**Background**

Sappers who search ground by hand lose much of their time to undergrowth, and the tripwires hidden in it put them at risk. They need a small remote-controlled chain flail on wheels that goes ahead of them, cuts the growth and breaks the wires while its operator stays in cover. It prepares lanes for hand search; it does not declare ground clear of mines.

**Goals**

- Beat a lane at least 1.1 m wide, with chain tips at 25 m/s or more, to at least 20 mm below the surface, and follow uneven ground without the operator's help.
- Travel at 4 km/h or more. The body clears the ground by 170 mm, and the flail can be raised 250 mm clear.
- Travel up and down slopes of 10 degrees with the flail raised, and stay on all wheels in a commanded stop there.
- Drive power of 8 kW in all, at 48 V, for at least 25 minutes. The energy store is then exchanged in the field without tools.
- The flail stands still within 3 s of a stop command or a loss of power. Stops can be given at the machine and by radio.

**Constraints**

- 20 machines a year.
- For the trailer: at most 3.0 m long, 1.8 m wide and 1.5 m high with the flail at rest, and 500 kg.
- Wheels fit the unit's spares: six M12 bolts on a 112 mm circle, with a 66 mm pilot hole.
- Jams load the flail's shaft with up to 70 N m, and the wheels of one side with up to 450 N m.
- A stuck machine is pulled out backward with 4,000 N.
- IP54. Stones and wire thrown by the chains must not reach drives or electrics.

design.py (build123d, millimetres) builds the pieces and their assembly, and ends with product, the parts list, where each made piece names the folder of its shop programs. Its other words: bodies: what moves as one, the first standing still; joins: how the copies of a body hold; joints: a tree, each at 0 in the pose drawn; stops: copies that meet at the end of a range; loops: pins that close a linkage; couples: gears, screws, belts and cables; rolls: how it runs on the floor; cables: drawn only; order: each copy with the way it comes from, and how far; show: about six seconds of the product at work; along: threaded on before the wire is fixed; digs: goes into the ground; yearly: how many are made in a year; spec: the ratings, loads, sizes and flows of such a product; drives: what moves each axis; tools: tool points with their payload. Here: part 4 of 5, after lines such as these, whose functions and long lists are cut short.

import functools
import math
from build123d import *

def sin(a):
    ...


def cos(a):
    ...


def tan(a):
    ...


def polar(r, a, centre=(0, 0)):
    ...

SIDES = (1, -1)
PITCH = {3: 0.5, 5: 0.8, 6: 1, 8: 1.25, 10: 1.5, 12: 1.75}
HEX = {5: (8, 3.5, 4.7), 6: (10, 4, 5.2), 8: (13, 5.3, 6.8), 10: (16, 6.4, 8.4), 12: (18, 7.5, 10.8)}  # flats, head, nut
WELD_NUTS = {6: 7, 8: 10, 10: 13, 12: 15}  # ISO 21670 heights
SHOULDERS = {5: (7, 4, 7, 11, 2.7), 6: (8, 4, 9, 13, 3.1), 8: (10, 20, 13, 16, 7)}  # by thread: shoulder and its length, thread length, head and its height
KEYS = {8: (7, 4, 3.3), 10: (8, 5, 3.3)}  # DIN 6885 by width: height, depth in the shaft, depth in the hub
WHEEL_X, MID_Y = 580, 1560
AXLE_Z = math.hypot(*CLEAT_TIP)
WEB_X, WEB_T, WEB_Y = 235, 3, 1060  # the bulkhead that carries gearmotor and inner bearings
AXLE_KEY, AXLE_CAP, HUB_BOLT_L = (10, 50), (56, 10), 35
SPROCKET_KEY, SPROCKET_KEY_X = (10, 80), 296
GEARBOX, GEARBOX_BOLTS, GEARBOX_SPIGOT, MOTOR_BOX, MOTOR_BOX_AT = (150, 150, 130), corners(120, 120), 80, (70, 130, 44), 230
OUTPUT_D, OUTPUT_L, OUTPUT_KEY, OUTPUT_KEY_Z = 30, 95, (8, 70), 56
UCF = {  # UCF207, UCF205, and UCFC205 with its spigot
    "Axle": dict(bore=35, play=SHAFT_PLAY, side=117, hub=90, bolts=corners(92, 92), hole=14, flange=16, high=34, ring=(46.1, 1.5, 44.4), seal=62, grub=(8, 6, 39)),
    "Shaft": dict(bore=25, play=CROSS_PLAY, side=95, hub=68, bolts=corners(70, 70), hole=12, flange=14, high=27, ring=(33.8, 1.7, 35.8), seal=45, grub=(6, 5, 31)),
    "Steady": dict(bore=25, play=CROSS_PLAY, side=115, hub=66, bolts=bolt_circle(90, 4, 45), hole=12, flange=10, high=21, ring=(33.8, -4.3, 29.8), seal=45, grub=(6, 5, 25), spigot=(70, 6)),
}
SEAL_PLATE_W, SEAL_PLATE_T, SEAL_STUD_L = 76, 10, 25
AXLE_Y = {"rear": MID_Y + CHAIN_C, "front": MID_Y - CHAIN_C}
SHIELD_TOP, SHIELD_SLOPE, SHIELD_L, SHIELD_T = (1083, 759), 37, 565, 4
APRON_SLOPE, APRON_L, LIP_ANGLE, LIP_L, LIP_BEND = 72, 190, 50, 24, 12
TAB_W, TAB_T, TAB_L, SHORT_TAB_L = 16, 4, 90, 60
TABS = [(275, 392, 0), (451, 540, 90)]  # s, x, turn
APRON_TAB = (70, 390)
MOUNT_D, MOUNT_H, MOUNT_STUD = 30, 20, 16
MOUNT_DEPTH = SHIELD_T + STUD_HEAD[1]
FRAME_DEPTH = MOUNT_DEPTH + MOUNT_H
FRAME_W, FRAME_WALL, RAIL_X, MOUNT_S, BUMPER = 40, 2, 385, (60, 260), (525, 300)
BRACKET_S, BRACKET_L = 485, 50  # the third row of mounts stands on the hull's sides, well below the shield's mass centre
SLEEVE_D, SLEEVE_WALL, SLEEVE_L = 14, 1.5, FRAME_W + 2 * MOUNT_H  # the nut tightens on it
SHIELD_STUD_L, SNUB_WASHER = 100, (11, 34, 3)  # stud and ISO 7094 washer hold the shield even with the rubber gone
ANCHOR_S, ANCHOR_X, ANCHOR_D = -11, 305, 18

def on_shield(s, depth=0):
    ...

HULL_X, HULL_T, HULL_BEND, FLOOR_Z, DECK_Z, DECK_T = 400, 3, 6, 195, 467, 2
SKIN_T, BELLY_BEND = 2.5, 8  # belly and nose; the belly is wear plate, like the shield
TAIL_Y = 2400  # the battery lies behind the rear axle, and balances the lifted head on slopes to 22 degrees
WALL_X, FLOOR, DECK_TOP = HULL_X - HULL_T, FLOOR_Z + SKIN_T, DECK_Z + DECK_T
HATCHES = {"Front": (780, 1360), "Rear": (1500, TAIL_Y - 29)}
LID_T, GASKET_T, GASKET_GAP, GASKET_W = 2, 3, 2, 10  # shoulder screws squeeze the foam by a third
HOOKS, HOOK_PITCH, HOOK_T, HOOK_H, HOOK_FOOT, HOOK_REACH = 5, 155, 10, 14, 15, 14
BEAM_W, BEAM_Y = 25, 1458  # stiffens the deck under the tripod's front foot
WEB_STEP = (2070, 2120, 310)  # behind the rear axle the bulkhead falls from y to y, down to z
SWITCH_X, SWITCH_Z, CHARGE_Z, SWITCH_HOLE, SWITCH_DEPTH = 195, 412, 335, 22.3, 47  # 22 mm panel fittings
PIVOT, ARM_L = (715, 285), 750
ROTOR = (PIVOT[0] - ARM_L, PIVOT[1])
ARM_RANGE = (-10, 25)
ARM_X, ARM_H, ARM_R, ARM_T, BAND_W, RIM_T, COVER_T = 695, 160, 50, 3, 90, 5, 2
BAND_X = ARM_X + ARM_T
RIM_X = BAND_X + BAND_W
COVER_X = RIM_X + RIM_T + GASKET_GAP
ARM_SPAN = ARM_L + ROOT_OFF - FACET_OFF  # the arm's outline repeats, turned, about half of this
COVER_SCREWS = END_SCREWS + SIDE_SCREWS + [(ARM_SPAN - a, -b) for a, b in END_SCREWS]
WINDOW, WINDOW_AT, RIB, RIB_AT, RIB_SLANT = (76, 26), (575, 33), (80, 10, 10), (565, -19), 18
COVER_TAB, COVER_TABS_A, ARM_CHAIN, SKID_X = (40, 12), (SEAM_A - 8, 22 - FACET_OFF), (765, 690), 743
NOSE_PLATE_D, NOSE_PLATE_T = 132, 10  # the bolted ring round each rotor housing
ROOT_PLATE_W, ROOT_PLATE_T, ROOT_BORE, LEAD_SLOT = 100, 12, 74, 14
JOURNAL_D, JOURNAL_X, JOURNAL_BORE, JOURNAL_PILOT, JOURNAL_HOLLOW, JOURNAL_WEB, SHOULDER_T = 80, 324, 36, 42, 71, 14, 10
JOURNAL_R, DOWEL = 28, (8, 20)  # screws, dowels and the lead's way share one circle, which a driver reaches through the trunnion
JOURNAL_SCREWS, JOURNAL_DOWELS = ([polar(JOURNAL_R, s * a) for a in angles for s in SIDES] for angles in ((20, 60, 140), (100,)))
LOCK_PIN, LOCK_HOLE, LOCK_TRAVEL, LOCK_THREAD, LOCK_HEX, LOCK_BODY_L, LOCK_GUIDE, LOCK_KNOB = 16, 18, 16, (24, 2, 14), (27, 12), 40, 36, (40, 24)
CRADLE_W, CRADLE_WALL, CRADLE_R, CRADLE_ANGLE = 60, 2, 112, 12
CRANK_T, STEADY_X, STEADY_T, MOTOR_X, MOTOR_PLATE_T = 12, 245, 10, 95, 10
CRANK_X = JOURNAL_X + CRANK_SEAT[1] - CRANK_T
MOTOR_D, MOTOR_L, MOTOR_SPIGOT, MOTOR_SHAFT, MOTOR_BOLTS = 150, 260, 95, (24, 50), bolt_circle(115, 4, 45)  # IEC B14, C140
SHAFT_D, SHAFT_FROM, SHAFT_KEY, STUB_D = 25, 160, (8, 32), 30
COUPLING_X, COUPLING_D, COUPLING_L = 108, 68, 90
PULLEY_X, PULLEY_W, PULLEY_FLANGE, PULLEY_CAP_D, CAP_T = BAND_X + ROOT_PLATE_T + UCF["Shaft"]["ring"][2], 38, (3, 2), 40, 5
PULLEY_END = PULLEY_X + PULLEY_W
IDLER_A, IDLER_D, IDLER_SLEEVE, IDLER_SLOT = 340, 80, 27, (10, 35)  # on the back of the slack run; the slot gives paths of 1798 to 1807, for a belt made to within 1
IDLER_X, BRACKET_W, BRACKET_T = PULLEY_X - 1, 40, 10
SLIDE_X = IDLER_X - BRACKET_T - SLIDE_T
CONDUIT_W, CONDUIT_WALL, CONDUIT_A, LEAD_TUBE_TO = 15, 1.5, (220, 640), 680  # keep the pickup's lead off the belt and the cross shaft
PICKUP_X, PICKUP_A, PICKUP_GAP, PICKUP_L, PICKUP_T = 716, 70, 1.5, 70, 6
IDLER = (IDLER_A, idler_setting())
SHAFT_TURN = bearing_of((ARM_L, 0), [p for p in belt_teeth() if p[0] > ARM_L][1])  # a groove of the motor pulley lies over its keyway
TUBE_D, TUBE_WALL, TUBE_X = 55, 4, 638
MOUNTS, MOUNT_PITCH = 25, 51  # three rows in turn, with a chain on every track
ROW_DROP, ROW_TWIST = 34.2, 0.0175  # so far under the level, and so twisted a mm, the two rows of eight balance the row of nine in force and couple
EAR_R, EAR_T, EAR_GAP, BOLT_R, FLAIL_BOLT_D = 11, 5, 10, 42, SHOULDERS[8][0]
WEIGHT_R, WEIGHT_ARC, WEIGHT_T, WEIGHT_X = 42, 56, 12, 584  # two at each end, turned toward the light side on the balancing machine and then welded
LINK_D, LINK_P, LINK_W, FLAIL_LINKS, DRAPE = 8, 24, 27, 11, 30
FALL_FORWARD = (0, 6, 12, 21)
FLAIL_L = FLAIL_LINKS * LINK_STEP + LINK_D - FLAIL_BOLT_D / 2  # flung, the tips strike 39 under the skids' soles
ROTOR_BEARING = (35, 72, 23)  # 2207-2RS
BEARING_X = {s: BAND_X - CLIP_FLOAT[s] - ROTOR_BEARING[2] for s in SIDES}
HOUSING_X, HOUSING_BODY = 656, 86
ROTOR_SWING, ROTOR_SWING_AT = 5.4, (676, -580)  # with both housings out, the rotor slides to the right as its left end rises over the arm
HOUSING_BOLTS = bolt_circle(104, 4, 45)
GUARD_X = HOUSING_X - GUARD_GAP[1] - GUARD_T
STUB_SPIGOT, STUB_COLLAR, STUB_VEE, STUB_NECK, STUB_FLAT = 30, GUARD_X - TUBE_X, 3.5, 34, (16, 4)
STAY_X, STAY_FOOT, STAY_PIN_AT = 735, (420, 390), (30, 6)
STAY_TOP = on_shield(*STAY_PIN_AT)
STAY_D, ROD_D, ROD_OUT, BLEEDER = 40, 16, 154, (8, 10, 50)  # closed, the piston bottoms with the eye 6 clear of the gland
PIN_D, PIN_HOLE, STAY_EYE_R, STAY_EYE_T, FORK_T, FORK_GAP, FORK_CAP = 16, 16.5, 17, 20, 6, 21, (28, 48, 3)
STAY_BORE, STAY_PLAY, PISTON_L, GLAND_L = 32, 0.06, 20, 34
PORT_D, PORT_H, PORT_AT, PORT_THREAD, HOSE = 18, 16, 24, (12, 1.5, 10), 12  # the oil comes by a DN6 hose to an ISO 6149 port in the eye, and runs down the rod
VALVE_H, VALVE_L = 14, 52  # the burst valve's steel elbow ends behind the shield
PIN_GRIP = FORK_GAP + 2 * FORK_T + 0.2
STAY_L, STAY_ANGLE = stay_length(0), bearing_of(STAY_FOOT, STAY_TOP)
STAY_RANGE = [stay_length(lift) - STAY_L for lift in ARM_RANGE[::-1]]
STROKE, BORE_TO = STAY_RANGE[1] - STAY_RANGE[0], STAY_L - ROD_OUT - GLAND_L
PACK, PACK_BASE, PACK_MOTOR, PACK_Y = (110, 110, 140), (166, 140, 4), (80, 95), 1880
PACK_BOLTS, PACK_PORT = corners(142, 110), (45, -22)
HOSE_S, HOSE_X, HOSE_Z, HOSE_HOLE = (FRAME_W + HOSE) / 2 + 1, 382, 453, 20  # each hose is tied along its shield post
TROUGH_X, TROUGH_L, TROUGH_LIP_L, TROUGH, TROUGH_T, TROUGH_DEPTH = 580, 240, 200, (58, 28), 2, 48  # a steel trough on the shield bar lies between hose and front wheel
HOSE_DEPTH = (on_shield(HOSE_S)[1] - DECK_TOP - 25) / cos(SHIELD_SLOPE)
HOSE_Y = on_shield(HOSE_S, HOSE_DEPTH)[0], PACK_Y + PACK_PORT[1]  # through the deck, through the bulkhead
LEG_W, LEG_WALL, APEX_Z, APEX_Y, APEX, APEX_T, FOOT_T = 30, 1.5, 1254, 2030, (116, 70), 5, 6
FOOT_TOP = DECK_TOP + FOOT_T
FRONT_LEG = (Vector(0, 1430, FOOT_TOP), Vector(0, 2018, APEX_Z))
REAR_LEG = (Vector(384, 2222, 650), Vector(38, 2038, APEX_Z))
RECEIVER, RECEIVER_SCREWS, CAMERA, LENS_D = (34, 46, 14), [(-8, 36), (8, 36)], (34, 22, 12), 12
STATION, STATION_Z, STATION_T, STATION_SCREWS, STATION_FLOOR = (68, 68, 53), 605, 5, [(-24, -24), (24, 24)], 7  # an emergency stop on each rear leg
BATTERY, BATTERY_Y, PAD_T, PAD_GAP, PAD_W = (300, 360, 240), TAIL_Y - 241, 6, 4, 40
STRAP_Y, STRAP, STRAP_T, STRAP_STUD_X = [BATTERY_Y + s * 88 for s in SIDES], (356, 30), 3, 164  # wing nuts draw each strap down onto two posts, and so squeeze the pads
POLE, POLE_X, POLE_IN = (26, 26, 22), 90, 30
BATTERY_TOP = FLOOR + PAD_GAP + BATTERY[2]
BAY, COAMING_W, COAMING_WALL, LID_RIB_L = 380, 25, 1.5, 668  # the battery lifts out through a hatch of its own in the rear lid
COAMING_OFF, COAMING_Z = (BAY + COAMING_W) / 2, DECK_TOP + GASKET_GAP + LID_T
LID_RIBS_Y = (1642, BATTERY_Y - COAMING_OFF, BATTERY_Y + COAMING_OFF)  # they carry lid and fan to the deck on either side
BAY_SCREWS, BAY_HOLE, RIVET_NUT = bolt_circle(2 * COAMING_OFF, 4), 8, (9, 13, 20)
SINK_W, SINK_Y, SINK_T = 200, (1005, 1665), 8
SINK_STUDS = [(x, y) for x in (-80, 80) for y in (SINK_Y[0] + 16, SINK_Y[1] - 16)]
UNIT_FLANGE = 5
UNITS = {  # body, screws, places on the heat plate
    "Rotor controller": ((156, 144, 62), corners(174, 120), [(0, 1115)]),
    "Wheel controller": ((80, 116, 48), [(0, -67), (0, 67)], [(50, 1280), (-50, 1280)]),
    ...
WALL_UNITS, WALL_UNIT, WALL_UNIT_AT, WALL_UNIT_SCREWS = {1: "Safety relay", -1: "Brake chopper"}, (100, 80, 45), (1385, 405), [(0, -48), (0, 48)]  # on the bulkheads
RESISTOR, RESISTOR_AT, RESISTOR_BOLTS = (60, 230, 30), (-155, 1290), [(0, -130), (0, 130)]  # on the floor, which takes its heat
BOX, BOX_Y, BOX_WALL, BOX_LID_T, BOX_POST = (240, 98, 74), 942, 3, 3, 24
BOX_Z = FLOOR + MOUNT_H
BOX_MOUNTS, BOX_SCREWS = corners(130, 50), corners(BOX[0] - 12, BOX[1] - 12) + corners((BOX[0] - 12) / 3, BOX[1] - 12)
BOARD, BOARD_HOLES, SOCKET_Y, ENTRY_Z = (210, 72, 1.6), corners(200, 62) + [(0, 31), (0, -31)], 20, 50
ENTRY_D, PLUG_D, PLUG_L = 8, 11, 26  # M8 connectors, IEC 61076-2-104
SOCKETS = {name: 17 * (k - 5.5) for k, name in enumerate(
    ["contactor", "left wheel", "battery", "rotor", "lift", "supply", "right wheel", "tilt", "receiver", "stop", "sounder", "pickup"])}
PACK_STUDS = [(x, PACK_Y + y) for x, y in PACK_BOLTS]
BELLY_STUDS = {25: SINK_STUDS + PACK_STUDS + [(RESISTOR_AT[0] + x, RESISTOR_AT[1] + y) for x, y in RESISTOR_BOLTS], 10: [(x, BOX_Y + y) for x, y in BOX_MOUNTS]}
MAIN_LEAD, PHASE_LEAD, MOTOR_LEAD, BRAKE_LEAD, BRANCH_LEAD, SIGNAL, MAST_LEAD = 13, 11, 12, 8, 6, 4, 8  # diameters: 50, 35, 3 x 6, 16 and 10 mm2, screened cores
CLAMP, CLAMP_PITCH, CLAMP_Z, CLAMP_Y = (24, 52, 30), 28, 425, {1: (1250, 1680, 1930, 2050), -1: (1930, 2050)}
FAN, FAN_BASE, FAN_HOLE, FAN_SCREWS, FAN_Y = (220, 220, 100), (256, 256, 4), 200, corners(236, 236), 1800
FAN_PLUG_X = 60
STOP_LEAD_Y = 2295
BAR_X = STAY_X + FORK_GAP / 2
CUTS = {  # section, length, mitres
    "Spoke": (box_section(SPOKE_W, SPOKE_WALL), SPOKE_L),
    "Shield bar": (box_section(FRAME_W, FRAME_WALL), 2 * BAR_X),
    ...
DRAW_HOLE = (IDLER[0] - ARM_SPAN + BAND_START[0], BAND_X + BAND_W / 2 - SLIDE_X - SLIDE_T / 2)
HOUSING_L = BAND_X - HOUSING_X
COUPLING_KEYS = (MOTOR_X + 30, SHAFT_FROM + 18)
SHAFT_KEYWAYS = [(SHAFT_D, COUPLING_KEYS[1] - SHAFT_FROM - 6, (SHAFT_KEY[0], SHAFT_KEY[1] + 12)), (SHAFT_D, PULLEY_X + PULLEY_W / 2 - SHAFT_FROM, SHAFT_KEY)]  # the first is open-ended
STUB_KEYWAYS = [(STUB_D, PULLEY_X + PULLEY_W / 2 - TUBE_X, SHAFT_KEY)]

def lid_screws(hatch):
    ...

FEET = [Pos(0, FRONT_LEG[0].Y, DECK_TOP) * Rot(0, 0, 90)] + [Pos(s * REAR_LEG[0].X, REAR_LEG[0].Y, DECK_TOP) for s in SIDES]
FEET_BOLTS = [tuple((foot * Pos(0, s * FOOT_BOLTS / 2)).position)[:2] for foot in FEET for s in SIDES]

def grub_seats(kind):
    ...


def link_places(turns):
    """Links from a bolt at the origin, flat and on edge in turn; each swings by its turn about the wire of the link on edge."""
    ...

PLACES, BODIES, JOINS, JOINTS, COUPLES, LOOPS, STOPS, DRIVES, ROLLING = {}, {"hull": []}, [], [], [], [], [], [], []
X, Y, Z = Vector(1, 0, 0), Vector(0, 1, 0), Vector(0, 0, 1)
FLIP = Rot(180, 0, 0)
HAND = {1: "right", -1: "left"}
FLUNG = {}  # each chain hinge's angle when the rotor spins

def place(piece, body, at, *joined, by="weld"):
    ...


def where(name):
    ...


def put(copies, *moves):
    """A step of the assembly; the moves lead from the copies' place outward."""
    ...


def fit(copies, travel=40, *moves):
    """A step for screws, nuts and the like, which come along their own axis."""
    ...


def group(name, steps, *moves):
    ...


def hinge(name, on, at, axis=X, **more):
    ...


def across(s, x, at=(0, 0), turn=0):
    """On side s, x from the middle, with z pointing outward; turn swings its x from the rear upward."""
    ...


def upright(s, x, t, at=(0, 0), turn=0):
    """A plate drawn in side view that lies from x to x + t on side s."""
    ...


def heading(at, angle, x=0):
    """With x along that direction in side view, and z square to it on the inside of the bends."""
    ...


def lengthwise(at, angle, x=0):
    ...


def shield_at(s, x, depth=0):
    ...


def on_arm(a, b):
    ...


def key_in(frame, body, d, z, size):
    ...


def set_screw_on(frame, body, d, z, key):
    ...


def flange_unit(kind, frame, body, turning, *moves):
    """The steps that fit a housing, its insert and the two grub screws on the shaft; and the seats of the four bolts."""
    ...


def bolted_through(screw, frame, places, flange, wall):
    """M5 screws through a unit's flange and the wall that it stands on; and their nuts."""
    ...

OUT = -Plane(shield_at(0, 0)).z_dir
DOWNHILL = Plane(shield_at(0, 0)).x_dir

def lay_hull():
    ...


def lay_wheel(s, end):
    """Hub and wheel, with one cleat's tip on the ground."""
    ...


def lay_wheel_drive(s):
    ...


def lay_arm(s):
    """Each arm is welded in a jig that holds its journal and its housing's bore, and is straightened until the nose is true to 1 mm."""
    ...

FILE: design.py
def lay_cradle():
    """The cradle ties the arms together and carries the rotor motor on the pivot axis, so the belt keeps its tension."""
    tube = place("Cradle tube", "head", across(1, -CRANK_X, polar(CRADLE_R, CRADLE_ANGLE, PIVOT), CRADLE_ANGLE))
    steps = [put(tube)]
    for piece, s, x in (("Motor plate", 1, MOTOR_X), ("Steady plate", 1, STEADY_X), ("Crank plate", 1, CRANK_X), ("Crank plate", -1, CRANK_X)):
        steps.append(fit(place(piece, "head", across(s, x, PIVOT, CRADLE_ANGLE), tube), 250))
    body = hinge("cross shaft", "head", (STEADY_X, *PIVOT))
    face, axis = across(1, MOTOR_X, PIVOT, CRADLE_ANGLE), across(1, 0, PIVOT, SHAFT_TURN)
    motor = [place("Rotor motor", "head", face), place("Rotor motor shaft", body, axis * Pos(0, 0, MOTOR_X))]
    coupling = place("Coupling", body, axis * Pos(0, 0, COUPLING_X))
    key = key_in(axis, body, SHAFT_D, COUPLING_KEYS[1], SHAFT_KEY)
    JOINS.append([key, coupling, "glue"])  # retaining compound holds it while the cross shaft's open keyway slides on
    coupled = [put(key_in(axis, body, MOTOR_SHAFT[0], COUPLING_KEYS[0], SHAFT_KEY), Plane(axis).x_dir * 30), *group("coupling", [put(coupling), fit(key, 50)], X * 42, Y * -200),
               fit(set_screw_on(axis, body, MOTOR_SHAFT[0], COUPLING_KEYS[0], SHAFT_KEY[0]))]
    steady, seats = flange_unit("Steady", across(1, STEADY_X, PIVOT, CRADLE_ANGLE + 90) * FLIP, "head", body, X * -10, Y * -200)
    bolts = [("Bolt M8x25", face * Pos(x, y, MOTOR_PLATE_T)) for x, y in MOTOR_BOLTS] + [("Bolt M10x20", seat) for seat in seats]
    bolts = [fit(place(piece, "head", seat), 30, (seat.position - Vector(seat.position.X, *PIVOT)) * 3) for piece, seat in bolts]
    steps += [put(motor, X * -55, Y * -200), *bolts[:4], *coupled, *steady, *bolts[4:]]
    # 20.8 N m at 2300 rpm through 50:22, at 96%. The air takes 0.8 kW, which leaves 9.5 J for each of 420 strikes a second. In a jam the coupling slips.
    DRIVES.append({"joint": "rotor", "by": motor, "rated": 45, "peak": 70, "speed": 6070, "brake": True})
    return group("cradle", steps, X * -12, Y * 145, X * 12, Z * 280, Y * -200)


def crank_screws(s):
    """They go in from outside, through the open arm and its trunnion."""
    frame = across(s, JOURNAL_X + JOURNAL_WEB, PIVOT, CRADLE_ANGLE)
    return fit([place("Cap screw M8x25", "head", frame * Pos(x, y)) for x, y in JOURNAL_SCREWS], 500)


def mount_at(k):
    """x and direction of a chain mount."""
    x = (k - (MOUNTS - 1) / 2) * MOUNT_PITCH
    return x, (90, ROW_TWIST * x - ROW_DROP, ROW_TWIST * x + ROW_DROP - 180)[k % 3]


def lay_rotor():
    """The ears are welded in an indexing jig. The rotor is then straightened to 0.3, ground between centres, and balanced in two planes to G16."""
    hinge("rotor", "head", (0, *ROTOR))
    tube = place("Rotor tube", "rotor", across(1, -TUBE_X, ROTOR))
    stubs = {s: place("Drive stub" if s > 0 else "Idle stub", "rotor", across(s, TUBE_X, ROTOR, 90), tube) for s in SIDES}
    steps = [put(tube), fit(stubs[1], 60), fit(stubs[-1], 60)]
    for row in range(3):
        ears = [place("Ear", "rotor", across(1, x + off, polar(BOLT_R, a, ROTOR), a + 180), tube)
                for x, a in map(mount_at, range(row, MOUNTS, 3)) for off in (EAR_GAP / 2, -EAR_GAP / 2 - EAR_T)]
        steps.append(put(ears, Vector(0, *polar(30, mount_at(MOUNTS // 2 + row)[1]))))
    for s in SIDES:
        steps += [put(place("Balance weight", "rotor", across(s, WEIGHT_X, ROTOR, a), tube), Vector(0, *polar(60, a))) for a in (0, 180)]
    steps += [fit(place("Wrap guard", "rotor", across(s, GUARD_X, ROTOR), stubs[s], by="press"), 150) for s in SIDES]
    built, swung_in = group("rotor", steps, (Z * sin(ROTOR_SWING) - X * cos(ROTOR_SWING)) * 170, Z * 200)
    return [built, {**swung_in, "turn": {"at": [ROTOR_SWING_AT[0], *on_arm(0, ROTOR_SWING_AT[1])], "axis": list(Y), "angle": ROTOR_SWING}}]


def lay_rotor_bearing(s):
    """Housing, seal and bearing go in through the open arm, with the head in one piece."""
    stub, seat = "Drive stub-1" if s > 0 else "Idle stub-1", across(s, BEARING_X[s], ROTOR)
    housing = place("Drive housing" if s > 0 else "Idle housing", "head", across(s, HOUSING_X, ROTOR))
    steps = group(housing.lower(), [put(housing), fit(place("Rotor seal", "head", where(housing), housing, by="press"), -30)], X * s * 150)
    face, end = across(s, ARM_X - NOSE_PLATE_T, ROTOR) * FLIP, seat * Pos(0, 0, ROTOR_BEARING[2])
    steps += [fit(place("Cap screw M8x25", "head", at), 26, (at.position - face.position) * 2) for at in (face * Pos(x, y) for x, y in HOUSING_BOLTS)]
    steps.append(fit([place("Rotor bearing", "head", seat), place("Rotor bearing inner", "rotor", seat, stub, by="press")], 150))
    clip = fit(place("Circlip 72", "head", where(housing) * Pos(0, 0, HOUSING_L), housing, by="snap"), 100)
    if s < 0:
        return steps + [clip, fit(place("Pulley cap", "rotor", end), 120), fit(place("Sunk screw M6x16", "rotor", end * Pos(0, 0, CAP_T)), 120)]
    return steps + [fit(place("Circlip 35", "rotor", end, stub, by="snap"), 100), clip]


def lay_belt_drive():
    shaft, stub = across(1, SHAFT_FROM, PIVOT, SHAFT_TURN), across(1, TUBE_X, ROTOR, 90)
    steps, seats = flange_unit("Shaft", across(1, BAND_X + ROOT_PLATE_T, PIVOT, 90), "head", "cross shaft", X * 10, Y * -60, X * 120)
    steps += [fit([place("Bolt M10x25", "head", seat) for seat in seats], 100),
              fit(place("Cross shaft", "cross shaft", shaft), 650), fit(set_screw_on(shaft, "cross shaft", SHAFT_D, COUPLING_KEYS[1] - SHAFT_FROM, SHAFT_KEY[0])),
              put(place("Pickup", "head", Location(Plane((PICKUP_X, *on_arm(STUB_NECK / 2 + PICKUP_GAP, 0)), x_dir=X, z_dir=Y))), Y * 120, X * 100),
              fit(place("Pickup lock nut", "head", where("Pickup bracket-1") * Pos(0, 0, PICKUP_T)), 60, X * 100)]
    steps += [fit(place("Conduit bush", "head", where("Lead conduit-1") * end, "Lead conduit-1", by="press"), 15, X * 120) for end in (FLIP, Pos(0, 0, CUTS["Lead conduit"][1]))]
    pulleys, caps = [], []
    for piece, body, frame, keyway, x in (("Rotor pulley", "rotor", stub, STUB_KEYWAYS[0], TUBE_X), ("Motor pulley", "cross shaft", shaft, SHAFT_KEYWAYS[1], SHAFT_FROM)):
        pulleys.append(place(piece, body, frame * Pos(0, 0, PULLEY_X - x)))
        end = frame * Pos(0, 0, PULLEY_END - x)
        steps.append(put(key_in(frame, body, *keyway), Plane(frame).x_dir * 10, X * 60))
        caps += [fit(place("Pulley cap", body, end)), fit(place("Sunk screw M6x16", body, end * Pos(0, 0, CAP_T)))]
    belt = place("Toothed belt", "head", across(1, PULLEY_X + PULLEY_W / 2, ROTOR))
    steps += [*group("belt drive", [put(pulleys), {"put": [belt], "in_place": "wound"}], X * 60), *caps]  # the belt can't pass the flanges, so it slides on with both pulleys, slack, before the idler
    face = across(1, IDLER_X, on_arm(*IDLER))
    idler = [place("Idler sleeve", "head", face), place("Idler roller", hinge("idler", "head", face.position), face)]
    steps += [put(place("Idler slide", "head", across(1, SLIDE_X, on_arm(*IDLER))), Y * 45, X * 100), fit(place("Bolt M8x60", "head", where("Idler band-1") * Pos(*DRAW_HOLE) * FLIP), 70),
              fit(idler, 70), fit(place("Bolt M12x50", "head", face * Pos(0, 0, IDLER_SLEEVE)), 70),
              fit(place("Window plug", "head", across(1, ARM_X, on_arm(*WINDOW_AT)), "Drive cheek-1", by="snap"), -20)]
    COUPLES.append({"follows": "cross shaft", "drive": "rotor", "between": pulleys[::-1], "belt": belt})
    COUPLES.append({"follows": "idler", "drive": "rotor", "between": [idler[1], pulleys[0]], "belt": belt, "crossed": True})  # on the belt's back
    return steps


def lay_covers(s):
    """The three plates of a cover are welded tight at their seams, dressed flat inside, and come off as one."""
    out = X * s * 30
    side = place("Side cover", "head", upright(s, COVER_X, COVER_T, ROTOR))
    steps = [put(side)]
    for at, turn in ((ROTOR, 0), (on_arm(ARM_SPAN, 0), 180)):
        end = place("End cover", "head", upright(s, COVER_X, COVER_T, at, turn), side)
        steps += [put(end, out), put([place("Cover tab", "head", upright(s, COVER_X + COVER_T, TAB_T, polar(a, turn, at)), end) for a in COVER_TABS_A], out)]
    return [put(place("Arm gasket", "head", upright(s, RIM_X + RIM_T, GASKET_T, ROTOR)), out), *group(f"{HAND[s]} cover", steps, out),
            fit([place("Cover screw", "head", across(s, COVER_X + COVER_T, on_arm(*p))) for p in COVER_SCREWS])]


def lay_stay(s):
    frame = lengthwise(STAY_FOOT, STAY_ANGLE, s * STAY_X)
    body, inner = hinge(f"{HAND[s]} stay", "head", frame.position), f"{HAND[s]} stay rod"
    JOINTS.append({"name": inner, "type": "slide", "on": body, "moves": inner, "at": list((frame * Pos(0, 0, BORE_TO)).position), "axis": list(Plane(frame).z_dir), "range": STAY_RANGE})
    LOOPS.append({"between": [inner, "hull"], "at": [s * STAY_X, *STAY_TOP], "axis": list(X)})
    cylinder = [place("Lift cylinder", body, frame), place("Lift rod", inner, frame)]
    STOPS.extend({"joint": "head", "at": lift, "between": cylinder} for lift in ARM_RANGE)
    if s > 0:  # both cylinders share one valve: 2 x 603 mm2 at 25 and 30 bar, on their shortest lever of 205, at 90%; 2 l/min
        DRIVES.append({"joint": "head", "by": cylinder, "rated": 555, "peak": 665, "speed": 7, "brake": True})
    valve = place("Burst valve", inner, Location(Plane((frame * Pos(PORT_H, 0, STAY_L - PORT_AT)).position, x_dir=X * -s, z_dir=Plane(frame).x_dir)))
    built, swung_in = group(body, [put(cylinder), fit(valve)], DOWNHILL * 35, OUT * 80)
    steps = [built, {**swung_in, "turn": {"at": [s * STAY_X, *STAY_TOP], "axis": list(X), "angle": -5}}]
    for carrier, point in (("head", STAY_FOOT), ("hull", STAY_TOP)):
        head = across(s, BAR_X + FORK_T, point, 90) * FLIP
        pin = place("Stay pin", carrier, head)
        steps += [fit(pin, -50), put(place("Circlip 16", carrier, head * Pos(0, 0, PIN_GRIP)), X * -s * 7, Z * 50)]
    return steps


def lay_electrics():
    top = FLOOR + SINK_T
    steps = [put(place("Heat plate", "hull", Pos(0, sum(SINK_Y) / 2, FLOOR)), Z * 40, Y * 530, Z * 300),
             fit([place("Nut M8", "hull", Pos(x, y, top)) for x, y in SINK_STUDS])]
    for piece, (_, screws, places) in UNITS.items():
        shift = [Y * 140] if HATCHES["Front"][1] < places[0][1] < HATCHES["Rear"][0] + 60 else []
        steps += [put([place(piece, "hull", Pos(x, y, top)) for x, y in places], Z * 100, *shift, Z * 200),
                  fit([place("Cap screw M5x12", "hull", Pos(x + u, y + v, top + UNIT_FLANGE)) for x, y in places for u, v in screws], 100, *shift, Z * 200)]
    base = Pos(*RESISTOR_AT, FLOOR)
    resistor, nuts = place("Brake resistor", "hull", base), [place("Nut M8", "hull", base * Pos(x, y, UNIT_FLANGE)) for x, y in RESISTOR_BOLTS]
    steps += [fit(part, 40, Y * -90, Z * 260) for part in (resistor, nuts)]
    for s, piece in WALL_UNITS.items():
        face = across(s, WEB_X, WALL_UNIT_AT) * FLIP
        screws, nuts = bolted_through("Cap screw M5x16", face, WALL_UNIT_SCREWS, UNIT_FLANGE, WEB_T)
        steps += [fit(place(piece, "hull", face), 20, Y * -90, Z * 200), fit(screws, 60, Y * -60, Z * 200), fit(nuts, 20, Y * -40, Z * 200)]
    steps += [fit(place("Power pack", "hull", Pos(0, PACK_Y, FLOOR)), 300), fit([place("Nut M8", "hull", Pos(x, y, FLOOR + PACK_BASE[2])) for x, y in PACK_STUDS], 300)]
    frame = Pos(0, BOX_Y, BOX_Z)
    case = place("Control box", "hull", frame)
    entries = [frame * Pos(x, BOX[1] / 2, ENTRY_Z) * Rot(-90, 0, 0) for x in SOCKETS.values()]
    sockets = [fit([place("Box socket", "hull", at) for at in entries]), fit([place("Socket nut", "hull", at * Pos(0, 0, -BOX_WALL) * FLIP) for at in entries], 20, Z * 60)]
    steps += [fit([place("Rubber mount", "hull", Pos(x, BOX_Y + y, FLOOR)) for x, y in BOX_MOUNTS]), *group("control box", [put(case), *sockets], Z * 300),
              fit([place("Nut M8", "hull", frame * Pos(x, y, BOX_WALL)) for x, y in BOX_MOUNTS], 80),
              fit(place("Supervisor board", "hull", frame * Pos(0, 0, BOX_POST)), 300),
              fit([place("Tapping screw 2.9x13", "hull", frame * Pos(x, y, BOX_POST + BOARD[2])) for x, y in BOARD_HOLES], 60),
              fit(place("Box gasket", "hull", frame * Pos(0, 0, BOX[2])), 300), fit(place("Box lid", "hull", frame * Pos(0, 0, BOX[2] + GASKET_GAP)), 300),
              fit([place("Tapping screw 2.9x13", "hull", frame * Pos(x, y, BOX[2] + GASKET_GAP + BOX_LID_T)) for x, y in BOX_SCREWS])]
    for s, front, back, clamp in ((1, "Sounder", "Sounder body", "Signal clamp"), (-1, "Isolator knob", "Isolator", "Power clamp")):
        panel, seats = Pos(s * SWITCH_X, TAIL_Y, SWITCH_Z) * Rot(-90, 0, 0), [across(s, WEB_X, (y, CLAMP_Z)) * FLIP for y in CLAMP_Y[s]]
        steps += [fit(place(front, "hull", panel)), fit(place(back, "hull", panel), -50), fit([place(clamp, "hull", seat) for seat in seats], 20, Z * 100),
                  fit([place("Bolt M6x40", "hull", seat * Pos(0, 0, CLAMP[2])) for seat in seats], 50, Z * 100)]
    for s, front, back in ((-1, "Charge socket", "Charge terminals"), (1, "Release knob", "Release body")):
        panel = Pos(s * SWITCH_X, TAIL_Y, CHARGE_Z) * Rot(-90, 0, 0)
        steps += [fit(place(front, "hull", panel)), fit(place(back, "hull", panel), -80, Z * 40, X * -s * 60, Z * 200)]
    return steps


def lay_battery():
    """The pack is changed without tools: four wing screws, four wing nuts and its plugs."""
    moves, top = (Z * 320, Y * 700), Pos(0, BATTERY_Y, COAMING_Z + COAMING_W)  # between the tripod's rear legs
    face = top * Pos(0, 0, GASKET_GAP + LID_T)
    return [put([place("Battery pad", "hull", Pos(0, y, FLOOR), "Belly-1", by="glue") for y in STRAP_Y], *moves), put(place("Battery", "hull", Pos(0, BATTERY_Y, FLOOR + PAD_GAP)), *moves),
            put([place("Battery strap", "hull", Pos(0, y, BATTERY_TOP)) for y in STRAP_Y], *moves),
            put([place("Wing nut", "hull", Pos(s * STRAP_STUD_X, y, BATTERY_TOP + STRAP_T) * Rot(0, 0, 90)) for s in SIDES for y in STRAP_Y], *moves),
            fit(place("Battery gasket", "hull", top)), put(place("Battery lid", "hull", face * FLIP), Z * 40, Y * 700),
            fit([place("Wing screw", "hull", face * Pos(x, y)) for x, y in BAY_SCREWS])]


def lay_bumpers():
    return [put([place("Wide washer", "hull", shield_at(BUMPER[0], s * BUMPER[1], SHIELD_T + MOUNT_H)) for s in SIDES], OUT * 40),
            put([place("Rubber mount", "hull", shield_at(BUMPER[0], s * BUMPER[1], SHIELD_T)) for s in SIDES], OUT * 40),
            fit([place("Nut M8", "hull", shield_at(BUMPER[0], s * BUMPER[1], FRAME_DEPTH + SKIN_T)) for s in SIDES], 20, Y * 40 + Z * 30, Y * 100, Z * 100, Y * 150, Z * 300)]


def lay_lids():
    steps = []
    for hatch in HATCHES:
        moves = (Y * (HOOK_REACH + 2), Z * 40, Y * -400, Z * 400) if hatch == "Front" else (Z * 20, Y * 40, Z * 20, Y * 1000)
        parts = [put(place(f"{hatch} lid", "hull", Pos(0, 0, DECK_TOP + GASKET_GAP)))]
        if hatch == "Rear":
            inlet, z = Pos(0, FAN_Y, COAMING_Z), COAMING_Z + COAMING_W / 2  # the hatch's frame is welded tight all round, and dressed flat on top
            ribs = [place("Lid rib", "hull", across(1, -LID_RIB_L / 2, (y, z), turn), "Rear lid-1") for y, turn in zip(LID_RIBS_Y, (-90, 90, 90))]
            sides = [place("Coaming", "hull", Location(Plane((s * COAMING_OFF, BATTERY_Y - BAY / 2, z), x_dir=Z, z_dir=Y)), "Rear lid-1", *ribs[1:]) for s in SIDES]
            nuts = [place("Rivet nut", "hull", Pos(x, BATTERY_Y + y, COAMING_Z + COAMING_W), tube, by="crimp") for (x, y), tube in zip(BAY_SCREWS, (sides[0], ribs[2], sides[1], ribs[1]))]
            parts += [put(ribs, Z * 40), put(sides, Z * 40), fit(nuts)]
            parts += [fit([place("Rib plug", "hull", where(rib) * end, rib, by="press") for rib in ribs], 20) for end in (FLIP, Pos(0, 0, LID_RIB_L))]
            parts += [fit(place("Fan", "hull", inlet)), *map(fit, bolted_through("Cap screw M5x16", inlet, FAN_SCREWS, FAN_BASE[2], LID_T))]
        steps += [put(place(f"{hatch} gasket", "hull", Pos(0, 0, DECK_TOP)), *moves), *group(f"{hatch.lower()} lid", parts, *moves)]
        screws = [place("Lid screw", "hull", Pos(x, y, DECK_TOP + GASKET_GAP + LID_T)) for x, y in lid_screws(hatch)]
        steps += [fit(screws[:-5], 20), fit(screws[-5:], 20)]
    return steps


def lay_tripod():
    apex = place("Apex plate", "hull", Pos(0, APEX_Y, APEX_Z))
    steps, stations = [put(apex)], []
    for foot, s in zip(FEET, (0, *SIDES)):
        low, top = (Vector(s * p.X, p.Y, p.Z) for p in (REAR_LEG if s else FRONT_LEG))
        way = (top - low).normalized()
        level = Vector(way.X, way.Y, 0).normalized()
        leg = place("Rear leg" if s else "Front leg", "hull", Location(Plane(low, x_dir=Z.cross(level).cross(way), z_dir=way)), apex)
        steps.append(put(leg, way * -60))
        if s:
            leg = place("Leg post", "hull", Location(Plane((low.X, low.Y, FOOT_TOP), x_dir=level, z_dir=Z)), leg)
            back = level.cross(Z) * s
            face = Location(Plane(Vector(low.X, low.Y, STATION_Z) + back * LEG_W / 2, x_dir=Z.cross(back), z_dir=back))
            steps += [put(leg, Z * -40), fit(place("Station plate", "hull", face, leg))]
            front = face * Pos(0, 0, STATION_T + STATION[2])
            stations += [fit(place("Stop contacts", "hull", front)), fit([place("Cap screw M5x12", "hull", face * Pos(x, y, STATION_T + STATION_FLOOR)) for x, y in STATION_SCREWS], 70),
                         fit(place("Stop button", "hull", front))]
        steps.append(put(place("Tripod foot", "hull", foot, leg), Z * -20))
    seat = Pos(0, FRONT_LEG[1].Y, APEX_Z + APEX_T)
    return group("tripod", steps, Z * 100) + [fit([place("Bolt M8x20", "hull", Pos(x, y, FOOT_TOP)) for x, y in FEET_BOLTS], 25), fit(place("Receiver", "hull", seat)),
                                              fit([place("Button screw M5x10", "hull", seat * Pos(x, y, UNIT_FLANGE)) for x, y in RECEIVER_SCREWS]), *stations]

def lay_shield():
    plate = place("Shield", "hull", shield_at(0, 0))
    knee = heading(on_shield(SHIELD_L, SHIELD_T), 180 + APRON_SLOPE) * Pos(0, 0, -SHIELD_T)
    apron = place("Apron", "hull", knee, plate)
    tabs = [place("Shield tab", "hull", shield_at(down, s * x, -TAB_T) * Rot(0, 0, turn), plate) for down, x, turn in TABS for s in SIDES]
    short = [place("Apron tab", "hull", knee * Pos(APRON_TAB[0], s * APRON_TAB[1], -TAB_T), apron) for s in SIDES]
    seats = [shield_at(down, s * x, MOUNT_DEPTH) for down, x in [*[(down, RAIL_X) for down in MOUNT_S], (BRACKET_S, HULL_X + FRAME_W / 2)] for s in SIDES]
    welded = [put(plate), put(apron, DOWNHILL * 40), fit(tabs, -20), fit(short, -20), fit([place("Shield stud", "hull", seat, plate) for seat in seats])]
    steps = [fit([place("Shield cushion", "hull", seat * face) for seat in seats], 20) for face in (Pos(0, 0, MOUNT_H) * FLIP, Pos(0, 0, MOUNT_H + FRAME_W))]
    steps += [fit([place("Mount sleeve", "hull", seat) for seat in seats], -100), *group("shield", welded, OUT * 300)]
    for k, s in enumerate(SIDES):
        for piece, z in (("Snubbing washer", SLEEVE_L), ("Nut M10", SLEEVE_L + SNUB_WASHER[2])):
            *on_rail, on_bracket = (place(piece, "hull", seat * Pos(0, 0, z)) for seat in seats[k::2])
            steps += [fit(on_rail, 22, X * -s * 80, Y * 400, Z * 400), fit(on_bracket, 22, X * s * 40)]
        on_top = shield_at(ANCHOR_S, s * ANCHOR_X, -LINK_W / 2) * FLIP
        on_root = Pos(s * ARM_CHAIN[0], ARM_CHAIN[1], ROTOR[1] + ARM_H / 2 + WELD_NUTS[10] + LINK_D / 2) * Rot(0, 0, -90)
        for piece, body, at in ((f"{HAND[s].title()} shield chain", "hull", on_top), ("Arm chain", "head", on_root)):  # all links but the bolted one lie loose
            steps += [put(place(piece, body, at), Plane(at).z_dir * 12), fit(place("Flange bolt", body, at * Pos(0, 0, LINK_D / 2)), 25)]
    return steps


def lay_flails():
    steps = []
    for k in sorted(range(MOUNTS), key=lambda k: -abs(mount_at(k)[0])):
        x, a = mount_at(k)
        at = polar(BOLT_R, a, ROTOR)
        radial = Vector(0, *polar(1, a))
        if k % 3:
            hang = -math.degrees(math.asin(min(1, (at[1] - LINK_W / 2) / (FLAIL_L - LINK_W / 2))))
            FLUNG[f"chain {k + 1}"] = a - hang
            body = hinge(f"chain {k + 1}", "rotor", (x, *at), slack=True)  # it bends at every link too
            steps.append(put(place("Flail chain", body, across(1, x, at, hang)), Y * radial.Y * 40))
        else:
            way = 1 if k in FALL_FORWARD else -1
            frame, body = across(1, x, at, 90 + 90 * way), "rotor"
            turns = [90 * way, DRAPE * way, (90 - DRAPE) * way]
            links = [frame * link for link in link_places([0, *turns[1:]])]
            pivots = [frame, links[1], links[1] * Pos(LINK_P + LINK_D, 0, 0)]
            for part, piece, link, pivot, turn in zip(("", " link", " tail"), ("Flail link", "Flail link", "Flail tail"), links, pivots, turns):
                body = hinge(f"chain {k + 1}{part}", body, pivot.position, range=sorted((0, -2 * turn)), limp=True, slack=True)
                FLUNG[body] = -turn
                steps.append({"put": [place(piece, body, link)], "in_place": "threaded"})  # the three come linked, as one cut length of chain
        seat, s = EAR_GAP / 2 + EAR_T, 1 if x > 0 else -1
        steps += [fit(place("Flail bolt", "rotor", across(-s, seat - abs(x), at, a + 30))), fit(place("Flail nut", "rotor", across(s, abs(x) + seat, at, a + 30)), 15.5)]
    return steps


hinge("head", "hull", (0, *PIVOT), -X, range=list(ARM_RANGE))  # lifted and held by the stays; with their valve part open it sinks gently, and with it wide open it floats on its skids at up to 0.54 m/s
ORDER = [*lay_hull(), *lay_wheel_drive(1), *lay_wheel_drive(-1),
         *lay_arm(1), *lay_cradle(), crank_screws(1), *lay_arm(-1), crank_screws(-1), *lay_rotor(), *lay_rotor_bearing(1), *lay_rotor_bearing(-1),
         *lay_belt_drive(), *lay_covers(1), *lay_covers(-1), *[step for s in SIDES for end in AXLE_Y for step in lay_wheel(s, end)],
         *lay_stay(1), *lay_stay(-1), *lay_electrics(), *lay_bumpers(), *lay_tripod(), *lay_lids(), *lay_battery(), *lay_shield(), *lay_flails()]


# ---------------------------------------------------------------- harness
RED, BLACK, ORANGE, SCREENED = "red rubber", "black rubber", "orange rubber", "grey plastic"


def cable_way(d, *points, body="hull"):
    """Points and directions along a run whose corners are bent to 3.3 diameters."""
    points = [Vector(p) for p in points]
    ways = [(q - p).normalized() for p, q in zip(points, points[1:])]
    stations = [(points[0], ways[0])]
    for p, a, b in zip(points[1:], ways, ways[1:]):
        r, half = 3.3 * d, a.get_angle(b) / 2
        back = max(r * tan(half), 2 * d)
        stations += [(p - a * back, a), (p + (b - a).normalized() * back * tan(half / 2), (a + b).normalized()), (p + b * back, b)]
    return [[body, list(p), list(a)] for p, a in stations + [(points[-1], ways[-1])]]


def lead(d, finish, *points, on_head=(), moving="head"):
    return {"d": d, "finish": finish, "through": (cable_way(d, *on_head, body=moving) if on_head else []) + cable_way(d, *points)}


def terminal(unit, x, y, copy=0):
    """A point on the top of a unit, from its middle."""
    size, _, places = UNITS[unit]
    return Vector(places[copy][0] + x, places[copy][1] + y, FLOOR + SINK_T + size[2])


def raised(p, z):
    return Vector(p.X, p.Y, z)


def bridge(d, finish, a, b, z):
    return lead(d, finish, a, raised(a, z), raised(b, z), b)


def from_socket(name, z):
    """From the board through its socket in the wall, and up behind the box to the level z."""
    x, y, behind, entry = SOCKETS[name], BOX_Y + SOCKET_Y, BOX_Y + BOX[1] / 2 + PLUG_L + 15, BOX_Z + ENTRY_Z
    return [(x, y, BOX_Z + BOX_POST + BOARD[2]), (x, y, entry), (x, behind, entry), (x, behind, z)]


def hose(copy, s):
    """From a stay's burst valve along the trough and the shield's post, through deck and bulkhead to the power pack."""
    port = [(PLACES["Burst valve"][copy] * Pos(VALVE_L + out, 0, VALVE_H)).position for out in (0, 2)]
    lying, end = TROUGH_DEPTH - TROUGH_T - HOSE, TROUGH_X - TROUGH_L / 2 - 5
    under_shield = [(s * x, *on_shield(down, depth)) for x, down, depth in ((TROUGH_X, HOSE_S + 25, lying), (end, HOSE_S + 8, lying), (HOSE_X, HOSE_S, 150), (HOSE_X, HOSE_S, HOSE_DEPTH))]
    pump = Vector(s * PACK_PORT[0], HOSE_Y[1], FLOOR + PACK[2] + PORT_H)
    return lead(HOSE, BLACK, *under_shield, (s * HOSE_X, HOSE_Y[0], DECK_Z - 48), (s * HOSE_X, HOSE_Y[1], HOSE_Z), raised(pump, HOSE_Z), pump, on_head=port, moving=f"{HAND[s]} stay rod")


def stop_lead(copy, s, z, *by_way_of):
    """From a stop's box through the deck, and along the right bulkhead to the safety relay."""
    gland, wall = (PLACES["Stop contacts"][copy] * Pos(0, -STATION[1] / 2, -STATION[2] / 2)).position, WEB_X - CLAMP[2] / 2
    return lead(SIGNAL, SCREENED, gland, gland - Z * 15, *[(s * HOSE_X, STOP_LEAD_Y, high) for high in (DECK_TOP + 20, CLAMP_Z)], *by_way_of, (wall, WALL_UNIT_AT[0] + WALL_UNIT[0] / 2, z))


def lay_cables():
    low, middle, high, wall, back = 305, 400, 433, WEB_X - CLAMP[2] / 2, TAIL_Y - SWITCH_DEPTH
    lower, upper, front = CLAMP_Z - CLAMP_PITCH / 2, CLAMP_Z + CLAMP_PITCH / 2, BATTERY_Y - BATTERY[1] / 2
    lane, unit_face = MAIN_LEAD - wall, WEB_X - WALL_UNIT[2]
    fuse_in, fuse_out, feed, bar = terminal("Main fuse", -39, 0), terminal("Main fuse", 36, 0), terminal("Contactor", -20, 18), terminal("Fuse block", 66, 10)
    pump_feed, fan_feed, fan_plug = terminal("Fuse block", -17, 18), terminal("Fuse block", 8, 18), (where("Fan-1") * Pos(FAN_PLUG_X, 0, -PLUG_L)).position

    def from_pole(s, end):
        pole = Vector(s * POLE_X, front + POLE_IN - POLE[1] / 2, BATTERY_TOP + POLE[2] / 2)
        return [pole, (pole.X, front - 30, pole.Z), (pole.X, PACK_Y, middle), raised(end, middle), end]

    def to_isolator(z):
        return [(lane, CLAMP_Y[-1][0] - 100, z), (-wall, CLAMP_Y[-1][0] - 40, z), (-wall, back - 130, z), *[(-SWITCH_X, y, z + SWITCH_Z - CLAMP_Z) for y in (back - 50, back)]]

    cables = [
        *[lead(BRANCH_LEAD, finish, (-SWITCH_X, back, z), (-SWITCH_X, back - 80, z), (-BATTERY[0] / 2, back - 80, z)) for finish, z in ((RED, CHARGE_Z + 5), (BLACK, CHARGE_Z - 5))],
        {"d": 5, "finish": BLACK, "through": cable_way(15, (SWITCH_X, back, CHARGE_Z), (SWITCH_X, back - 53, CHARGE_Z), (188, back - 150, 270), (188, PACK_Y + 32, 270),
                                                       (PACK[0] / 2, PACK_Y + 32, 270))},  # from the release knob to the lowering valve, in wide bends under the axle's end
        lead(MAIN_LEAD, RED, *from_pole(-1, fuse_in)),
        lead(MAIN_LEAD, RED, fuse_out, (fuse_out.X, SINK_Y[1], 340), (lane, SINK_Y[1], lower), *to_isolator(lower)),
        lead(MAIN_LEAD, RED, feed, raised(feed, lower), (lane, feed.Y, lower), *to_isolator(upper)),
        bridge(MAIN_LEAD, RED, terminal("Contactor", -20, 3), terminal("Fuse block", -70, 10), 330),
        bridge(MAIN_LEAD, RED, terminal("Contactor", 12, -10), terminal("Fuse block", -38, 0), 330),
        lead(MAIN_LEAD, BLACK, *from_pole(1, bar)),
        bridge(PHASE_LEAD, RED, terminal("Fuse block", 0, -15), terminal("Rotor controller", 0, 50), 335),
        bridge(PHASE_LEAD, BLACK, terminal("Fuse block", 17, -15), terminal("Rotor controller", 17, 50), 335),
        *[bridge(SIGNAL, finish, terminal("Fuse block", 36 + x, 18), terminal("Converter", x - 10, -20), 265) for finish, x in ((RED, 0), (BLACK, 12))],
        lead(BRANCH_LEAD, BLACK, pump_feed, raised(pump_feed, middle), (0, PACK_Y - PACK_MOTOR[0] / 2, middle)),
        lead(SIGNAL, BLACK, fan_feed, raised(fan_feed, middle), *[(fan_feed.X, FAN_Y - 110, z) for z in (middle, FLOOR + 60)], raised(fan_plug, FLOOR + 60), fan_plug),  # the loop lets the lid be raised
    ]
    for finish, off in ((RED, -7), (BLACK, -19)):  # fuse block to brake chopper, and chopper to resistor
        start, under = terminal("Fuse block", -70, off), Vector(-unit_face - 15, WALL_UNIT_AT[0] + off - 12, WALL_UNIT_AT[1] - WALL_UNIT[1] / 2)
        end = Vector(RESISTOR_AT[0], under.Y, FLOOR + RESISTOR[2])
        cables += [lead(BRAKE_LEAD, finish, start, raised(start, middle), (-unit_face, start.Y, middle)), lead(BRAKE_LEAD, finish, under, under - Z * 40, end + Z * 40, end)]
    for copy, s in enumerate(SIDES):
        cables += [bridge(BRANCH_LEAD, finish, terminal("Fuse block", s * (44 + x), -18), terminal("Wheel controller", s * (x - 6), 48, copy), 280) for finish, x in ((RED, -6), (BLACK, 8))]
        for d, finish, off in ((SIGNAL, SCREENED, -14), (MOTOR_LEAD, ORANGE, 0), (SIGNAL, BLACK, 14)):  # Hall sensors, phases, brake
            start, end = terminal("Wheel controller", s * 30, 35 - off, copy), Vector(s * (WEB_X - GEARBOX[2] / 2 + off), MID_Y + MOTOR_BOX_AT, AXLE_Z + MOTOR_BOX[1] / 2)
            cables.append(lead(d, finish, start, raised(start, high), (end.X, BEAM_Y - 40, high), raised(end, high), end))
        cables.append(hose(copy, s))
    for d, finish, x in [(PHASE_LEAD, ORANGE, x) for x in (-68, -51, -34)] + [(SIGNAL, SCREENED, 17), (SIGNAL, BLACK, 0)]:  # phases, sensors, brake; the bow takes up the head's swing
        end = terminal("Rotor controller", x, -45)
        cables.append(lead(d, finish, (x, PIVOT[0] + 130, upper), raised(end, upper), end, on_head=[(x, *polar(MOTOR_D / 2 + r, CRADLE_ANGLE + 45, PIVOT)) for r in (8, 14)]))
    for name, end in (("contactor", terminal("Contactor", -30, -20)), ("left wheel", terminal("Wheel controller", -20, -40, 1)), ("rotor", terminal("Rotor controller", SOCKETS["rotor"], 0)),
                      ("supply", terminal("Converter", -25, -15)), ("right wheel", terminal("Wheel controller", -34, -40)), ("tilt", terminal("Tilt sensor", -10, 0))):
        aside = [(SOCKETS[name], end.Y - 50, low)] * (end.X != SOCKETS[name])
        cables.append(lead(SIGNAL, SCREENED, *from_socket(name, low), *aside, raised(end, low), end))
    leg = (FRONT_LEG[1] - FRONT_LEG[0]) / (APEX_Z - FOOT_TOP)
    in_arm, in_journal = BAND_X + CONDUIT_W / 2, polar(-JOURNAL_R, CRADLE_ANGLE, PIVOT)
    pickup = [(PICKUP_X, *on_arm(STUB_NECK / 2 + PICKUP_GAP + PICKUP_L, 0)), (PICKUP_X, *on_arm(120, 0)), (in_arm, *on_arm(CONDUIT_A[0] - 30, 0)),
              (in_arm, *on_arm(ARM_L - 60, 0)), (in_arm, *in_journal), (CRANK_X - 24, *in_journal), (CRANK_X - 24, in_journal[0], PIVOT[1] + 40)]
    return cables + [
        *[lead(SIGNAL, SCREENED, *from_socket(name, low), (SOCKETS[name], y, low)) for name, y in (("battery", front), ("lift", PACK_Y - PACK[1] / 2))],
        *[lead(SIGNAL, SCREENED, *from_socket(name, z), (wall, CLAMP_Y[1][0] - 70, z), (wall, WALL_UNIT_AT[0] - WALL_UNIT[0] / 2, z)) for name, z in (("receiver", upper), ("stop", lower))],
        lead(MAST_LEAD, SCREENED, (unit_face, FRONT_LEG[0].Y - 10, 420), raised(FRONT_LEG[0], 420), FRONT_LEG[0] + Z * FOOT_T, FRONT_LEG[1] + leg * APEX_T),
        stop_lead(0, 1, upper, (wall, WEB_STEP[1] + 20, upper)),
        stop_lead(1, -1, lower, (-unit_face, WEB_STEP[1], CLAMP_Z), (-unit_face, front - 20, lower), (wall, front - 20, lower)),
        lead(SIGNAL, SCREENED, *from_socket("sounder", middle), (SWITCH_X, MID_Y + 40, SWITCH_Z), (SWITCH_X, front - 20, middle), (SWITCH_X, back, SWITCH_Z)),
        lead(SIGNAL, SCREENED, (CRANK_X - 38, PIVOT[0] + 70, high), *from_socket("pickup", high)[::-1], on_head=pickup),
    ]


def copies(piece, shape):
    return [at * shape for at in PLACES[piece]]


# ---------------------------------------------------------------- parts list
S355, OLIVE, GREY, DARK = "structural steel S355", "#6a6f58 paint", "#59585a paint", "blackened steel"
MADE = [
    (S355, OLIVE, ["Nose", "Hull side", "Bulkhead", "Deck", "Deck beam", "Recovery eye", "Pivot boss", "Battery stop", "Shield bar", "Shield rail", "Shield post",
                   "Inner fork", "Outer fork", "Chain anchor", "Shield tab", "Apron tab", "Hoop", "Cleat", "Spoke", "Wheel disc", "Seal plate", "Drive cheek",
                   "Idle cheek", "Arm band", "Idler band", "Arm rim", "Trunnion flange", "Nose plate", "Root plate", "Trunnion", "Journal", "Stay lug",
                   "Pickup bracket", "Cradle tube", "Crank plate", "Steady plate", "Motor plate", "Drive housing", "Idle housing", "Front leg", "Rear leg", "Leg post", "Tripod foot",
                   "Apex plate", "Battery strap", "Snubber post", "Idler bracket", "Lead conduit", "Lead tube", "Cheek rib", "Cheek block", "Cheek lug", "Skid collar", "Skid lug",
                   "Gearbox gusset", "Lid hook", "Fork cap", "Station plate", "Pivot web", "Lock eye", "Lock lever", "Shield bracket", "Hose guard", "Battery post"]),
    ("mild steel S235", OLIVE, ["Skid", "Skid strut"]),
    ("wear steel 450 HB", OLIVE, ["Shield", "Apron", "Belly"]),
    (S355, GREY, ["Rotor tube", "Ear", "Balance weight", "Drive stub", "Idle stub", "Wrap guard"]),
    (S355, "zinc steel", ["Idler slide", "Mount sleeve"]),
    ("steel C45", "zinc steel", ["Axle cap", "Pulley cap", "Stay pin"]),
    ("steel C45", DARK, ["Cross shaft", "Snubber spindle", "Snubber collar"]),
    ("alloy steel 42CrMo4", DARK, ["Axle"]),
    ("steel C45", OLIVE, ["Hub"]),
    ("phosphor bronze", "bronze", ["Pivot bush"]),
    ("aluminium 5052-H32", OLIVE, ["Front lid", "Rear lid", "Battery lid", "Side cover", "End cover", "Cover tab"]),
    ("aluminium 6061-T6", OLIVE, ["Lid rib", "Coaming"]),
    ("aluminium 5052-H32", "aluminium", ["Heat plate"]),
    ("acrylic", "clear", ["Box lid"]),
    ("foam", "black rubber", ["Front gasket", "Rear gasket", "Battery gasket", "Arm gasket", "Box gasket", "Battery pad"]),  # closed-cell EPDM, at its free thickness
    ("PA12", "dark grey plastic", ["Control box"]),
    ("FR4", "green plastic", ["Supervisor board"]),
]
FASTENERS = {"Bolt": "ISO4017", "Nut": "ISO7040", "Washer": "ISO7089", "Cap screw": "ISO4762", "Button screw": "ISO7380", "Sunk screw": "ISO10642",
             "Set screw": "ISO4026", "Tapping screw": "TAPPING", "Dowel": "ISO2338"}
CODES = {piece: f"{FASTENERS[kind]} {size}" for piece in PLACES for kind, _, size in [piece.rpartition(" ")] if kind in FASTENERS}


def thread(d, start, end, male=False, pitch=None):
    start, end = ([0, 0, p] if isinstance(p, (int, float)) else list(p) for p in (start, end))
    return {"male": male, "d": d, "pitch": pitch or PITCH[d], "from": start, "to": end}


def grub_threads(kind):
    screw, length, _ = UCF[kind]["grub"]
    return [thread(screw, seat.position, (seat * Pos(0, 0, -length)).position) for seat in grub_seats(kind)]


def shoulder_thread(d):
    _, grip, length, _, _ = SHOULDERS[d]
    return thread(d, -grip, -grip - length, True)


def bought(name, material, finish, grams, *threads, **more):
    return {"bought": name, "material": material, "finish": finish, "grams": grams, **({"threads": list(threads)} if threads else {}), **more}


LINK_GRAMS = 33
CHAIN = "link chain EN 818-2 grade 80, 8 x 24"
GEARMOTOR = "brushless gear motor 48 V 1.5 kW 3000 rpm, bevel-helical gearbox 30:1, spring brake 2 N m, Hall sensors"
MOTOR = "brushless motor 48 V 5 kW 2300 rpm, self-ventilated, IEC B14 face, spring brake 8 N m, Hall and temperature sensors"
UCF207, UCF205 = (f"self-aligning ball bearing in a square flange housing, shaft {UCF[kind]['bore']}, bolts {2 * UCF[kind]['bolts'][-1][0]:g} apart" for kind in ("Axle", "Shaft"))
UCFC205 = "self-aligning ball bearing in a round flange housing with spigot 70, shaft 25, bolt circle 90"
LOCK = f"spring locking bolt M24 x 2, hardened pin {LOCK_PIN}, travel {LOCK_TRAVEL}, with rest position"
CYLINDER = f"hydraulic cylinder {STAY_BORE}/{ROD_D} x {STROKE:.0f}, {STAY_L + STAY_RANGE[0]:.0f} closed, single-acting, pulling, cushioned, port in the rod's end, filtered breather on the air side, eye ends for 16 mm pins, 100 bar"
CONNECTOR, SOUNDER = "circular connector M8, panel, front mount, with its plug, IP67", "flashing buzzer 12 V 1 W 100 dB for a 22 mm hole, IP65"
BEARING = "self-aligning ball bearing 2207-2RS, 35 x 72 x 23"
IDLER_UNIT, TRACK_ROLLER = "flat belt idler roller 80 x 38 on ball bearings, bore 12", "sealed yoke track roller bearing NATR20, 20 x 47 x 25"
CHARGER = "charging socket 60 V 50 A, two poles, with sealing cap, IP67"
RELEASE = "pull knob with spring return for a 22 mm hole, with 0.6 m of control cable, IP65"
STOP, ISOLATOR = "emergency stop mushroom switch in its own box, IP65, two breaking contacts", "battery isolator switch 48 V 300 A, lockable"
BOUGHT = {
    **{piece: {"bought": code} for piece, code in CODES.items()},
    "Button screw M5x10": {"bought": CODES["Button screw M5x10"], "finish": OLIVE},
    **{f"Stud M8x{n}": bought(f"weld screw M8 x {n} with a wide flat head", "mild steel S235", OLIVE, 8 + 0.35 * n, thread(8, 0, n, True)) for n in BELLY_STUDS},
    **{f"Weld nut M{d}": bought(f"hexagon weld nut with flange M{d}", "mild steel S235", OLIVE, d * h / 8, thread(d, 0, h)) for d, h in WELD_NUTS.items()},
    **{f"Key {w}x{n}": bought(f"round-ended shaft key {w} x {KEYS[w][0]} x {n}", "steel C45", "bright steel", round(w * KEYS[w][0] * n * 0.0075))
       for w, n in (AXLE_KEY, SPROCKET_KEY, OUTPUT_KEY, SHAFT_KEY)},
    "Circlip 35": bought("shaft circlip DIN 471 35 x 1.5, groove 33 x 1.6", "spring steel", DARK, 4, flexible=True),
    "Circlip 72": bought("bore circlip DIN 472 72 x 2.5, groove 75 x 2.65", "spring steel", DARK, 19, flexible=True),
    "Circlip 16": bought("shaft circlip DIN 471 16 x 1, groove 15.2 x 1.1", "spring steel", DARK, 0.8, flexible=True),
    "Flail bolt": bought("shoulder bolt ISO 7379, shoulder 10 x 20, M8, class 12.9", "steel", "steel", 27, shoulder_thread(8)),
    "Flail nut": bought("all-metal locknut ISO 7042 M8", "steel", "steel", 6, thread(8, 0, HEX[8][2])),
    "Lid screw": bought("low head shoulder screw M6, shoulder 8 x 4", "stainless steel 304", "stainless steel", 6, shoulder_thread(6)),
    "Cover screw": bought("low head shoulder screw M5, shoulder 7 x 4", "steel", OLIVE, 4, shoulder_thread(5)),
    "Flange bolt": bought("hexagon bolt with flange M10 x 20, class 8.8", "steel", "zinc steel", 27, thread(10, 0, -20, True)),
    "Hub bolt": bought(f"hexagon bolt with flange M12 x {HUB_BOLT_L}, class 10.9", "steel", "zinc steel", 50, thread(12, 0, -HUB_BOLT_L, True)),
    "Shield stud": bought(f"weld screw M10 x {SHIELD_STUD_L} with a wide flat head", "mild steel S235", OLIVE, 66, thread(10, 0, SHIELD_STUD_L, True)),
    "Shield cushion": bought("rubber collar bush 32 x 14 x 21, spigot 22, 60 Shore A", "rubber", "black rubber", 17),
    "Snubbing washer": bought("extra large washer ISO 7094 11 x 34 x 3", "steel", "zinc steel", 19),
    "Wing nut": bought("wing nut M8 with nylon locking insert", "steel", "zinc steel", 16, thread(8, 0, 10.4)),
    "Wing screw": bought("wing screw M6 x 16, DIN 316, with nylon locking patch", "steel", "zinc steel", 14, thread(6, 0, -16, True)),
    "Rivet nut": bought("blind rivet nut M6, flat head, closed end", "steel", "zinc steel", 7, thread(6, 0, 2 - RIVET_NUT[2])),
    "Lock body": bought(LOCK, "stainless steel 304", "stainless steel", 100, thread(LOCK_THREAD[0], 0, -LOCK_THREAD[2], True, LOCK_THREAD[1])),
    "Lock bolt": bought(LOCK, "stainless steel 420", "black plastic", 95),
    "Seal stud": bought(f"weld screw M6 x {SEAL_STUD_L} with a wide flat head", "mild steel S235", OLIVE, 8, thread(6, 0, SEAL_STUD_L, True)),
    "Seal nut": bought("hexagon nut with wide serrated flange M6", "steel", "zinc steel", 5, thread(6, 0, WELD_NUTS[6])),
    "Conduit bush": bought("ribbed insert for square tube 15 x 1.5, slit, with a cable hole", "LDPE", "black plastic", 2),
    "Rib plug": bought(f"ribbed end plug for square tube {COAMING_W} x {COAMING_WALL}", "LDPE", "black plastic", 3),
    "Shim": bought("shim rings DIN 988 80 x 100, stacked to fit", "steel", "bright steel", 44),
    "Wide washer": bought("wide washer 8.4 x 24 x 2", "steel", "zinc steel", 6),
    "Lift cylinder": bought(CYLINDER, "steel", GREY, 2390),
    "Lift rod": bought(CYLINDER, "steel", "chrome", 580,
                       thread(PORT_THREAD[0], *[(PORT_H - deep, 0, STAY_L - PORT_AT) for deep in (0, PORT_THREAD[2] + 3)], pitch=PORT_THREAD[1])),
    "Burst valve": bought("hose burst valve in an adjustable elbow M12 x 1.5, shuts at 9 l/min", "steel", DARK, 90, thread(PORT_THREAD[0], 0, -PORT_THREAD[2], True, PORT_THREAD[1])),
    "Power pack": bought("hydraulic power pack 48 V 250 W, 2 l/min, tank 1 l, with motor relay, check and suction valves, relief valve 30 bar, "
                         "and proportional lowering and float valve 12 V 8 W, normally closed, pressure-compensated, 0 to 12 l/min, with a hand release for a control cable",
                         "aluminium", "black paint", 4200),
    "Flail chain": bought(f"{CHAIN}, {FLAIL_LINKS} links", "steel", DARK, FLAIL_LINKS * LINK_GRAMS),
    "Flail link": bought(CHAIN, "steel", DARK, LINK_GRAMS),
    "Flail tail": bought(CHAIN, "steel", DARK, (FLAIL_LINKS - 2) * LINK_GRAMS),
    "Left shield chain": bought(f"{CHAIN}, 11 links, left", "steel", DARK, 11 * LINK_GRAMS),
    "Right shield chain": bought(f"{CHAIN}, 11 links, right", "steel", DARK, 11 * LINK_GRAMS),
    "Arm chain": bought(f"{CHAIN}, 7 links", "steel", "steel", 7 * LINK_GRAMS),
    "Elbow": bought("butt-weld elbow 90 degrees, short radius, 60.3 x 2.9", "mild steel S235", OLIVE, 330),
    "Axle bearing": bought(UCF207, "cast iron", "green paint", 1284),
    "Axle bearing insert": bought(UCF207, "bearing steel 100Cr6", "bright steel", 216, *grub_threads("Axle")),
    "Shaft bearing": bought(UCF205, "cast iron", "green paint", 690),
    "Shaft bearing insert": bought(UCF205, "bearing steel 100Cr6", "bright steel", 110, *grub_threads("Shaft")),
    "Steady bearing": bought(UCFC205, "cast iron", "green paint", 850),
    "Steady bearing insert": bought(UCFC205, "bearing steel 100Cr6", "bright steel", 110, *grub_threads("Steady")),
    "Rotor bearing": bought(BEARING, "bearing steel 100Cr6", "bright steel", 270),
    "Rotor bearing inner": bought(BEARING, "bearing steel 100Cr6", "bright steel", 130),
